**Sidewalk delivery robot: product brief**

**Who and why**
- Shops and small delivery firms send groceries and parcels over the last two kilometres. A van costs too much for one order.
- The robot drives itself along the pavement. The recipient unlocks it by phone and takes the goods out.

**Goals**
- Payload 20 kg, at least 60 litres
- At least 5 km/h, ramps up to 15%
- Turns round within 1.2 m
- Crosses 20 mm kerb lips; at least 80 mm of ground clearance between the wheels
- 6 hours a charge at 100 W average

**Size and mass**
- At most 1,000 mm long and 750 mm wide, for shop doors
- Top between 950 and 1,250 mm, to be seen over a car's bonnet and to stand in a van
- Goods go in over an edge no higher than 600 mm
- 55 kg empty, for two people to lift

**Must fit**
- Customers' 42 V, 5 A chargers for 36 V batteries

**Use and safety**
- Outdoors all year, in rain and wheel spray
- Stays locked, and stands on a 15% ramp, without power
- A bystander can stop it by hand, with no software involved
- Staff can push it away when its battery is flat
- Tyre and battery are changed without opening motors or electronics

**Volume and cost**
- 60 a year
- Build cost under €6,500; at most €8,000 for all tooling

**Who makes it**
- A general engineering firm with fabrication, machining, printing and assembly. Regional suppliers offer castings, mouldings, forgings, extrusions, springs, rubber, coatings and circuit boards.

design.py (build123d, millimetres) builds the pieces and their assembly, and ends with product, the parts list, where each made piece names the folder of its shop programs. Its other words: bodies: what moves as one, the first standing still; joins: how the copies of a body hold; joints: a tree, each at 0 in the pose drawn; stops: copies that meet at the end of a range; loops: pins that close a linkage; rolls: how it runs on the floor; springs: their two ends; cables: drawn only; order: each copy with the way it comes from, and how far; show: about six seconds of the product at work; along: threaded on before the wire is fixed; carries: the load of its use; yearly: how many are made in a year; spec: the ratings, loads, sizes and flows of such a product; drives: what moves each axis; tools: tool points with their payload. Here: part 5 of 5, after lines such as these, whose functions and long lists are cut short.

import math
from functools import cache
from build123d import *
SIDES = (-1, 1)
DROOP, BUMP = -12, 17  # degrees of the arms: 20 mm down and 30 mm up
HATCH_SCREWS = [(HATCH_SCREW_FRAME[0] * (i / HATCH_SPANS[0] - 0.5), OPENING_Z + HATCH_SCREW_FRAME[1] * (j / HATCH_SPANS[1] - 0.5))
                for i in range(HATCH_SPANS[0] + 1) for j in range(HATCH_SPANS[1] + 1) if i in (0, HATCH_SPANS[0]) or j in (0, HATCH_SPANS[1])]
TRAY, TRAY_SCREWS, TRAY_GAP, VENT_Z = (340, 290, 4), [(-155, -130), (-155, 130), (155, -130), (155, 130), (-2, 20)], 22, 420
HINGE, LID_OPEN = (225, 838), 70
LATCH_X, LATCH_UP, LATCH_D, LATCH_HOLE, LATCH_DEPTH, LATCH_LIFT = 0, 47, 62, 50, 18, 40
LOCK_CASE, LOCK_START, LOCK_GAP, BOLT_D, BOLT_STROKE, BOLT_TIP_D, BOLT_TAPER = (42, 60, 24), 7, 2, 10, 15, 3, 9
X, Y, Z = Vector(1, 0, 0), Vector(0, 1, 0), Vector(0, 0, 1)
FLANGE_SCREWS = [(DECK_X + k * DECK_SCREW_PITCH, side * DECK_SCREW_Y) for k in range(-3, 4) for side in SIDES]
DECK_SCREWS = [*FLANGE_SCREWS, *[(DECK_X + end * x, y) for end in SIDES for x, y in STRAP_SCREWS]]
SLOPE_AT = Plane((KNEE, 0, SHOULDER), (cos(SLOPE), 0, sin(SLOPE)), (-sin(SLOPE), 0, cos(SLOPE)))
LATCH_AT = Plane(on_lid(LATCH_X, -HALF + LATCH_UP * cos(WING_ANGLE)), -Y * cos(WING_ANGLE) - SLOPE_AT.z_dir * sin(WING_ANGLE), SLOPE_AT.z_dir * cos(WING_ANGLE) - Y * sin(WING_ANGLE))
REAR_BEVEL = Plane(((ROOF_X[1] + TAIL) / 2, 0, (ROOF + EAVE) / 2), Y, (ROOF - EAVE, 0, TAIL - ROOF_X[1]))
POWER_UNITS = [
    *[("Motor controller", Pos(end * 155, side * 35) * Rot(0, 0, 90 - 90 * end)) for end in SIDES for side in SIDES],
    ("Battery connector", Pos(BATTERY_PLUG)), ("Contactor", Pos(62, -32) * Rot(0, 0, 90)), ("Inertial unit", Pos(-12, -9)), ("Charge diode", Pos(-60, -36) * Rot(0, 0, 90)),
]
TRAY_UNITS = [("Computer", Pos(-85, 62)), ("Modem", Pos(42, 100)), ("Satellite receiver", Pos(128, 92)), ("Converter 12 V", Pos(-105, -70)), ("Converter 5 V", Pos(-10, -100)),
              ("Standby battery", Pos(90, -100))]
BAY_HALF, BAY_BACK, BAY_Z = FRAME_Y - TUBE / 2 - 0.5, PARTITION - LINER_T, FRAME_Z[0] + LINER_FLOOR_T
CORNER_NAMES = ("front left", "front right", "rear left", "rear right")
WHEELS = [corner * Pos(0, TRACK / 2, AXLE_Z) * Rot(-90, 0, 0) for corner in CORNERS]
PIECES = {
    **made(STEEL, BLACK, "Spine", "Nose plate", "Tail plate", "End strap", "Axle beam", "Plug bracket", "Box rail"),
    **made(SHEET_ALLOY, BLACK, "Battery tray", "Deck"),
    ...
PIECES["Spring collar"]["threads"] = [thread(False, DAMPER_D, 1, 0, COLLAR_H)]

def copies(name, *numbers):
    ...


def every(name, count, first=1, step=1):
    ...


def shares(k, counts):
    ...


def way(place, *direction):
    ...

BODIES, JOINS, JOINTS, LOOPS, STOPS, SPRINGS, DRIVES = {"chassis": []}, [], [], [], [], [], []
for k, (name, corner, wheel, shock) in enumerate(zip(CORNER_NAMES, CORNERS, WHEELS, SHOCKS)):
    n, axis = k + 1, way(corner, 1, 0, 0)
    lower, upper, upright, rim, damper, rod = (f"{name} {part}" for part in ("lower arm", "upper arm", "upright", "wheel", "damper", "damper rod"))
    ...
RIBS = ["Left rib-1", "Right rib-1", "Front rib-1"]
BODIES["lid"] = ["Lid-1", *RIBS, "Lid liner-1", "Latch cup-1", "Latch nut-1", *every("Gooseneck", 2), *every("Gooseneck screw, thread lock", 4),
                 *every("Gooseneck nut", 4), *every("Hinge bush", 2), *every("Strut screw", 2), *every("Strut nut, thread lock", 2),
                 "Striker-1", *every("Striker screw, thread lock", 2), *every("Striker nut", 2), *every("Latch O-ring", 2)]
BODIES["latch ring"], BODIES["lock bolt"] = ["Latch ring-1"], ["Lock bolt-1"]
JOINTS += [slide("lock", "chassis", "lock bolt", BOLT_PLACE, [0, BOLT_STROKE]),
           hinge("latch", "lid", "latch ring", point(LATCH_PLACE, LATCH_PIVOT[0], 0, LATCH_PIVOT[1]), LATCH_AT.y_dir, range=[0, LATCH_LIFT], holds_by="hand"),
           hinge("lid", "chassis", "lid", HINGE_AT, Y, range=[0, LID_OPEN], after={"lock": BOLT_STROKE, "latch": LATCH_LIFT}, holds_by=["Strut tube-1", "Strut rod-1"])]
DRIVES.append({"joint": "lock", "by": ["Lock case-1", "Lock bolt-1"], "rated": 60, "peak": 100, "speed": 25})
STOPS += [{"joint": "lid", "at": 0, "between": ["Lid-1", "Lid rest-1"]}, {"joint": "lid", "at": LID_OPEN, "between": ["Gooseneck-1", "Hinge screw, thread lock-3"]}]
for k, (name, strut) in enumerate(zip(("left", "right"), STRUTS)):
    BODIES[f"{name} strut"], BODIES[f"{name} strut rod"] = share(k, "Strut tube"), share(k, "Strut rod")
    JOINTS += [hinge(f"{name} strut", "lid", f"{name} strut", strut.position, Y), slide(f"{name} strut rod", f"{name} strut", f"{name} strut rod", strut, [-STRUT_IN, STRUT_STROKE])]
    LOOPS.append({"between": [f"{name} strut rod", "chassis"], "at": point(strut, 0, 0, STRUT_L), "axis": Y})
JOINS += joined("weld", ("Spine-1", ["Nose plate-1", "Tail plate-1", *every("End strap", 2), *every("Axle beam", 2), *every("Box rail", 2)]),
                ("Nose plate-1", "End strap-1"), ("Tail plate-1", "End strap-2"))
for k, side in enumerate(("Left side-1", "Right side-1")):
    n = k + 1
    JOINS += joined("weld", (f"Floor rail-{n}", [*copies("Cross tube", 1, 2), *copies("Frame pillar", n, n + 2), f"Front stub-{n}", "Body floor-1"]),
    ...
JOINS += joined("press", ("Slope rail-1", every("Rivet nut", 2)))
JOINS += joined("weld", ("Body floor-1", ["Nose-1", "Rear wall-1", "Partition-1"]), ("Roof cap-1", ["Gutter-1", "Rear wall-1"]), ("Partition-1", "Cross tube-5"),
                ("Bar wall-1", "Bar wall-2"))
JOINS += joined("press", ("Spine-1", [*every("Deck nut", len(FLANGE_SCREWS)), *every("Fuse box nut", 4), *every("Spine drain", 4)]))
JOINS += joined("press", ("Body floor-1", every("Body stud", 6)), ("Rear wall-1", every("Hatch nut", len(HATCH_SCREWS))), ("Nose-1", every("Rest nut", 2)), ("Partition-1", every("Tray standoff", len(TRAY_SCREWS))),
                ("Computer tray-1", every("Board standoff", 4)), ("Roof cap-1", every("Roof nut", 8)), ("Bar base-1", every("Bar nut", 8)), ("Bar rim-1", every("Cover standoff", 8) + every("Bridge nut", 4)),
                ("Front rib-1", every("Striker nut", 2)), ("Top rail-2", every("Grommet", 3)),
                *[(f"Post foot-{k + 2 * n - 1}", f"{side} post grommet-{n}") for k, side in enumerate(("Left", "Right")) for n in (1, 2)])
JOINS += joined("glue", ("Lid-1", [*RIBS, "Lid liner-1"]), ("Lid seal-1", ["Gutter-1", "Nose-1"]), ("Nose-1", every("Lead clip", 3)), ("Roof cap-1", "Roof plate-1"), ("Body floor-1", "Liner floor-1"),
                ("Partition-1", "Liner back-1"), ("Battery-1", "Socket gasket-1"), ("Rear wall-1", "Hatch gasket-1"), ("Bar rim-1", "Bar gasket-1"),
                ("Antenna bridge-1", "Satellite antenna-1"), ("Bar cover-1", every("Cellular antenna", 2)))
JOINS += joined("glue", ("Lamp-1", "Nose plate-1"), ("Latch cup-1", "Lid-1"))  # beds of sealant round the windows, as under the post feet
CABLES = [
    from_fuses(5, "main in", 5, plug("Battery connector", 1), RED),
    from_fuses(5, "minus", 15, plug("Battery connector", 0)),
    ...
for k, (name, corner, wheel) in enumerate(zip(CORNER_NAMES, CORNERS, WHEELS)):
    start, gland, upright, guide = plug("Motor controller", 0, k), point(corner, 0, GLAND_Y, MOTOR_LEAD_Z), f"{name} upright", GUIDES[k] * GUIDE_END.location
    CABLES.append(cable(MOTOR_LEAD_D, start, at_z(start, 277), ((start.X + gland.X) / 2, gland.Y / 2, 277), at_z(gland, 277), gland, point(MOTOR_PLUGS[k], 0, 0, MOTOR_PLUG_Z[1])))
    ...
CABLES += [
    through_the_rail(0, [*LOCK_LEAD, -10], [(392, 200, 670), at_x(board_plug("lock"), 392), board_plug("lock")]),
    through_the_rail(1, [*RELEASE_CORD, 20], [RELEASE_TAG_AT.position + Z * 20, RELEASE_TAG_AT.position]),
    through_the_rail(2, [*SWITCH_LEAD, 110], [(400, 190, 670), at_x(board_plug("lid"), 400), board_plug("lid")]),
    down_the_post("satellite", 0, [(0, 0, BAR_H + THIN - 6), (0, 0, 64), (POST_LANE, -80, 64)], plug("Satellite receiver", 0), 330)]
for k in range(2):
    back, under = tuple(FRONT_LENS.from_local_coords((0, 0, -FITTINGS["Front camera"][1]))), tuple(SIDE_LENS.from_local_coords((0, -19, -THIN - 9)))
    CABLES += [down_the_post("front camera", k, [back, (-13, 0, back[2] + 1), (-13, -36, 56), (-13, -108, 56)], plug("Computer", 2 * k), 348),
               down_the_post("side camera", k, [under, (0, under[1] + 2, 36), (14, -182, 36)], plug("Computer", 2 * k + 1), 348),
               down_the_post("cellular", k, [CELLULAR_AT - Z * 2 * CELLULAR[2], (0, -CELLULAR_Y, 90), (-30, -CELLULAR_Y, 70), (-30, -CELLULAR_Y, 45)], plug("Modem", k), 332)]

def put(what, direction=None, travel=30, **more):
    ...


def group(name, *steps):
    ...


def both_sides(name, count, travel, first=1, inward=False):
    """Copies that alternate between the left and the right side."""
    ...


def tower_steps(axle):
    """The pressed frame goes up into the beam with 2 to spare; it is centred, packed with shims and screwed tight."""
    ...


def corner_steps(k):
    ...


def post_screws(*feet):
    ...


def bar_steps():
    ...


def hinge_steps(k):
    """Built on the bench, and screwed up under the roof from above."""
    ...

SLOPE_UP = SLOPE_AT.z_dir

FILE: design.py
CHASSIS_STEPS = [
    put("Spine-1"), put(every("Deck nut", len(FLANGE_SCREWS)), -Z, 8), put(every("Fuse box nut", 4), -Y, 8), put("Nose plate-1", -X), put("Tail plate-1", X), put(every("End strap", 2), Z),
    put(every("Axle beam", 2), -Z), put(every("Plug bracket", 4), -Z), *both_sides("Box rail", 2, 30), *both_sides("Box nut", 10, 8, inward=True),
    put(every("Gland", 4), -Z), put(every("Gland nut", 4), Z, 15), put(every("Spine drain", 4), Z, 20), *both_sides("Motor plug", 4, 30), *both_sides("Plug nut", 4, 24, inward=True),
    *tower_steps(0), *tower_steps(1), *[step for k in range(4) for step in corner_steps(k)],
    put("Lamp-1", X, 40), put(every("Lamp screw", 2), -X, 12), put(["Isolator-1", "Charge socket-1"], X, 45), put(every("Panel nut", 2), -X, 40),
    put([*every("Branch fuse", 2), "Vent-2"], X, 40), put([*every("Fuse nut", 2), "Vent nut-2"], -X, 36),
    group("power panel", put("Power plate-1"), put([*every("Motor controller", 4), "Battery connector-1", "Contactor-1", "Inertial unit-1", "Charge diode-1"], Z),
          put(every("Power unit screw, thread lock", 2 * len(POWER_UNITS)), Z, 12)),
    put("@power panel", Z, 110), put(every("Power plate screw, thread lock", 4), -Z, 14),
    put("Fuse box-1", Y, 45), put(every("Fuse box screw, thread lock", 4), Y, 14), put("Fuse cover-1", Y, 15), put(every("Fuse cover screw", 2), Y, 28),
    group("battery", put("Battery tray-1"), put("Battery-1", Z, 90), put("Socket gasket-1", Z), put(every("Battery screw, locking patch", 4), -Z, 14)), put("@battery", -Z, 90), *both_sides("Box screw, thread lock", 10, 14),
    put("Deck gasket-1", Z), put([*every("Deck spacer", 6), *every("Deck screw spacer", len(DECK_SCREWS))], Z, 10),
    group("deck", put("Deck-1"), put(["Deck connector-1", "Signal connector-1"], Z, 25), put(every("Connector nut", 2), -Z, 20)), put("@deck", Z),
    put(every("Deck screw, thread lock", len(DECK_SCREWS)), Z, 15)]
BODY_STEPS = [
    put("Body floor-1"), put(every("Body stud", 6), Z, 60), put(every("Floor rail", 2), Z), put(copies("Cross tube", 1, 2), Z),
    put([*every("Frame pillar", 4), *every("Front stub", 2)], Z),
    put("Cross tube-5", X), put(every("Strut bracket", 2), -X), group("partition", put("Partition-1"), put(every("Tray standoff", len(TRAY_SCREWS)), -X)), put("@partition", -X, 70),
    *both_sides("Top rail", 2, 30), put(every("Slope rail", 2), SLOPE_UP), put(copies("Cross tube", 3, 4), Z),
    group("nose", put("Nose-1"), put(every("Rest nut", 2), -SLOPE_UP, 8), put(every("Lock gusset", 2), X, 50)), put("@nose", -X), put("Left side-1", -Y), put("Right side-1", Y),
    group("rear wall", put("Rear wall-1"), put(every("Hatch nut", len(HATCH_SCREWS)), -X, 8)), put("@rear wall", X),
    group("roof", put("Roof cap-1"), put(every("Roof nut", 8), -Z, 8), put("Gutter-1", -Z)), put("@roof", Z, 110),
    put(every("Grommet", 3), -Z, 15), put("Release tag-1", path=[Y * -80, X * 180]), put("Drain-1", path=[Z * 40, X * -150]), put("Drain-2", path=[Z * 100, X * 120]), put(every("Drain cap", 2), -Z, 20),
    put(every("Rivet nut", 2), Y, 14),
    put("Liner floor-1", Z, 60), put(every("Lid rest", 2), SLOPE_UP),
    put(["Lock case-1", "Lock bolt-1"], SLOPE_AT.x_dir, 50), put(every("Lock screw, thread lock", 4), SLOPE_UP, 12), put("Lid switch-1", SLOPE_UP, 35),
    put("Switch nut-1", path=[SLOPE_UP * -32, SLOPE_AT.x_dir * 60, SLOPE_UP * 100]),
    put([*every("Lead clip", 3), *every("Liner packer", 4)], X, 60), put("Liner back-1", -X, 60), put("Liner front-1", X, 25), put(every("Liner corner", 2), Z, 25),
    *both_sides("Liner side", 2, 30, inward=True), put("Lid seal-1", SLOPE_UP, 20),
    put("Roof plate-1", Z), put(copies("Post foot", 1, 2), Z), put(every("Roof screw, thread lock", 8), Z, 30),
    put(["Left post grommet-1", "Right post grommet-1"], Z, 15), *hinge_steps(0), *hinge_steps(1),
    group("camera bar", *bar_steps()), put("@camera bar", Z), *post_screws(0, 1),
    put(["Stop button-1", "Brake release key switch-1"], REAR_BEVEL.z_dir, 50), put(copies("Panel nut", 3, 4), path=[REAR_BEVEL.z_dir * -46, Z * -200]),

    # The lid's ribs are bonded to its skin on the bench, pinned and clamped in a jig, and cure there.
    group("lid", put("Lid-1"), *[step for k, side in enumerate(SIDES) for step in (
        group(f"rib {k + 1}", put(RIBS[k]), put(every("Gooseneck nut", 4, k + 1, 2), Y * side, 8)), put(f"@rib {k + 1}", -SLOPE_UP))],
          group("front rib", put("Front rib-1"), put(every("Striker nut", 2), SLOPE_AT.x_dir, 8), put("Striker-1", -SLOPE_AT.x_dir, 10),
                put(every("Striker screw, thread lock", 2), -SLOPE_AT.x_dir, 12)), put("@front rib", -SLOPE_UP), put("Lid liner-1", -SLOPE_UP),
          put(["Latch cup-1", "Latch ring-1", *every("Latch O-ring", 2)], LATCH_AT.z_dir, 45), put("Latch nut-1", -LATCH_AT.z_dir, 40)),
    # Struts, lid and keeper go on with the goosenecks swung up against their stops, every screw driven straight across the open bay; the steps are listed as drawn, shut
    *[put(shares(k, {"Strut tube": 1, "Strut rod": 1}), Y * -side, 30) for k, side in enumerate(SIDES)], *both_sides("Strut screw", 4, 26, inward=True),
    *both_sides("Strut nut, thread lock", 4, 10), put("@lid", SLOPE_UP, 100, aside={"Lock bolt-1": SLOPE_AT.x_dir * -BOLT_STROKE}),
    *both_sides("Gooseneck screw, thread lock", 4, 14, inward=True), put("Keeper-1", path=[SLOPE_AT.x_dir * 20, Y * 30]), put(every("Keeper screw, thread lock", 2), Y, 14),
    group("computer tray", put("Computer tray-1"), put(every("Board standoff", 4), -X, 15), put([f"{name}-1" for name, _ in TRAY_UNITS], X),
          put(every("Tray unit screw, thread lock", 2 * len(TRAY_UNITS)), X, 12),
          put("Safety board-1", X), put(every("Board screw, thread lock", 4), X, 12)),
    put("@computer tray", X, 200), put(every("Tray screw, thread lock", len(TRAY_SCREWS)), X, 16), put("Hatch gasket-1", X), put(every("Hatch spacer", len(HATCH_SCREWS)), X, 8)]
ORDER = [
    *CHASSIS_STEPS, group("body", *BODY_STEPS), put("@body", Z, 60), put(every("Body washer", 6), -Z, 48), put(every("Body nut", 6), -Z, 48),
    group("hatch", put("Hatch-1"), put("Vent-1", X, 15), put("Vent nut-1", -X, 15)), put("@hatch", X),
    put(every("Sealing washer", len(HATCH_SCREWS)), X, 8), put(every("Hatch screw", len(HATCH_SCREWS)), X, 14),
    *[put(f"{name}-{k + 1}", way(wheel, 0, 0, 1)) for k, wheel in enumerate(WHEELS) for name in ("Disc clip", "Wheel disc")]]

PAYLOAD_KG = 20
product = {
    "name": "Outdoor sidewalk delivery robot",
    "yearly": 60,
    "pieces": PIECES,
    "bodies": BODIES,
    "joins": JOINS,
    "joints": JOINTS,
    "stops": STOPS,
    "loops": LOOPS,
    "springs": SPRINGS,
    "drives": DRIVES,
    "rolls": {"along": [-1, 0, 0], "wheels": [[f"{name} wheel", f"Tyre-{k + 1}"] for k, name in enumerate(CORNER_NAMES)]},
    "tools": [{"on": "Liner floor-1", "at": [-60, 0, BAY_Z], "payload_kg": PAYLOAD_KG}],
    "carries": [{"on": ["Body floor-1"], "newtons": 10 * PAYLOAD_KG}],
    "cables": CABLES,
    "order": ORDER,
    "show": [
        {"move": {"roll": 400}, "seconds": 0.9},
        *[{"move": {"roll": roll, f"{end} left suspension": lift, f"{end} right suspension": lift}, "seconds": 0.4}
          for end, roll, lift in (("front", 520, BUMP - 2), ("front", 640, 0), ("rear", 760, BUMP - 2), ("rear", 850, 0))],
        {"move": {"lock": BOLT_STROKE}, "light": True, "seconds": 0.6},
        {"move": {"latch": LATCH_LIFT}, "seconds": 0.3},
        {"move": {"lid": LID_OPEN}, "seconds": 1.2},
        {"move": {"lid": 0}, "seconds": 1.1},
        {"move": {"latch": 0}, "seconds": 0.2},
        {"move": {"lock": 0}, "seconds": 0.6},
    ],
    "spec": {"grams": 55000, "volts": 36, "watts": 100, "run_hours": 6, "use": "vehicle, outdoor"},
}
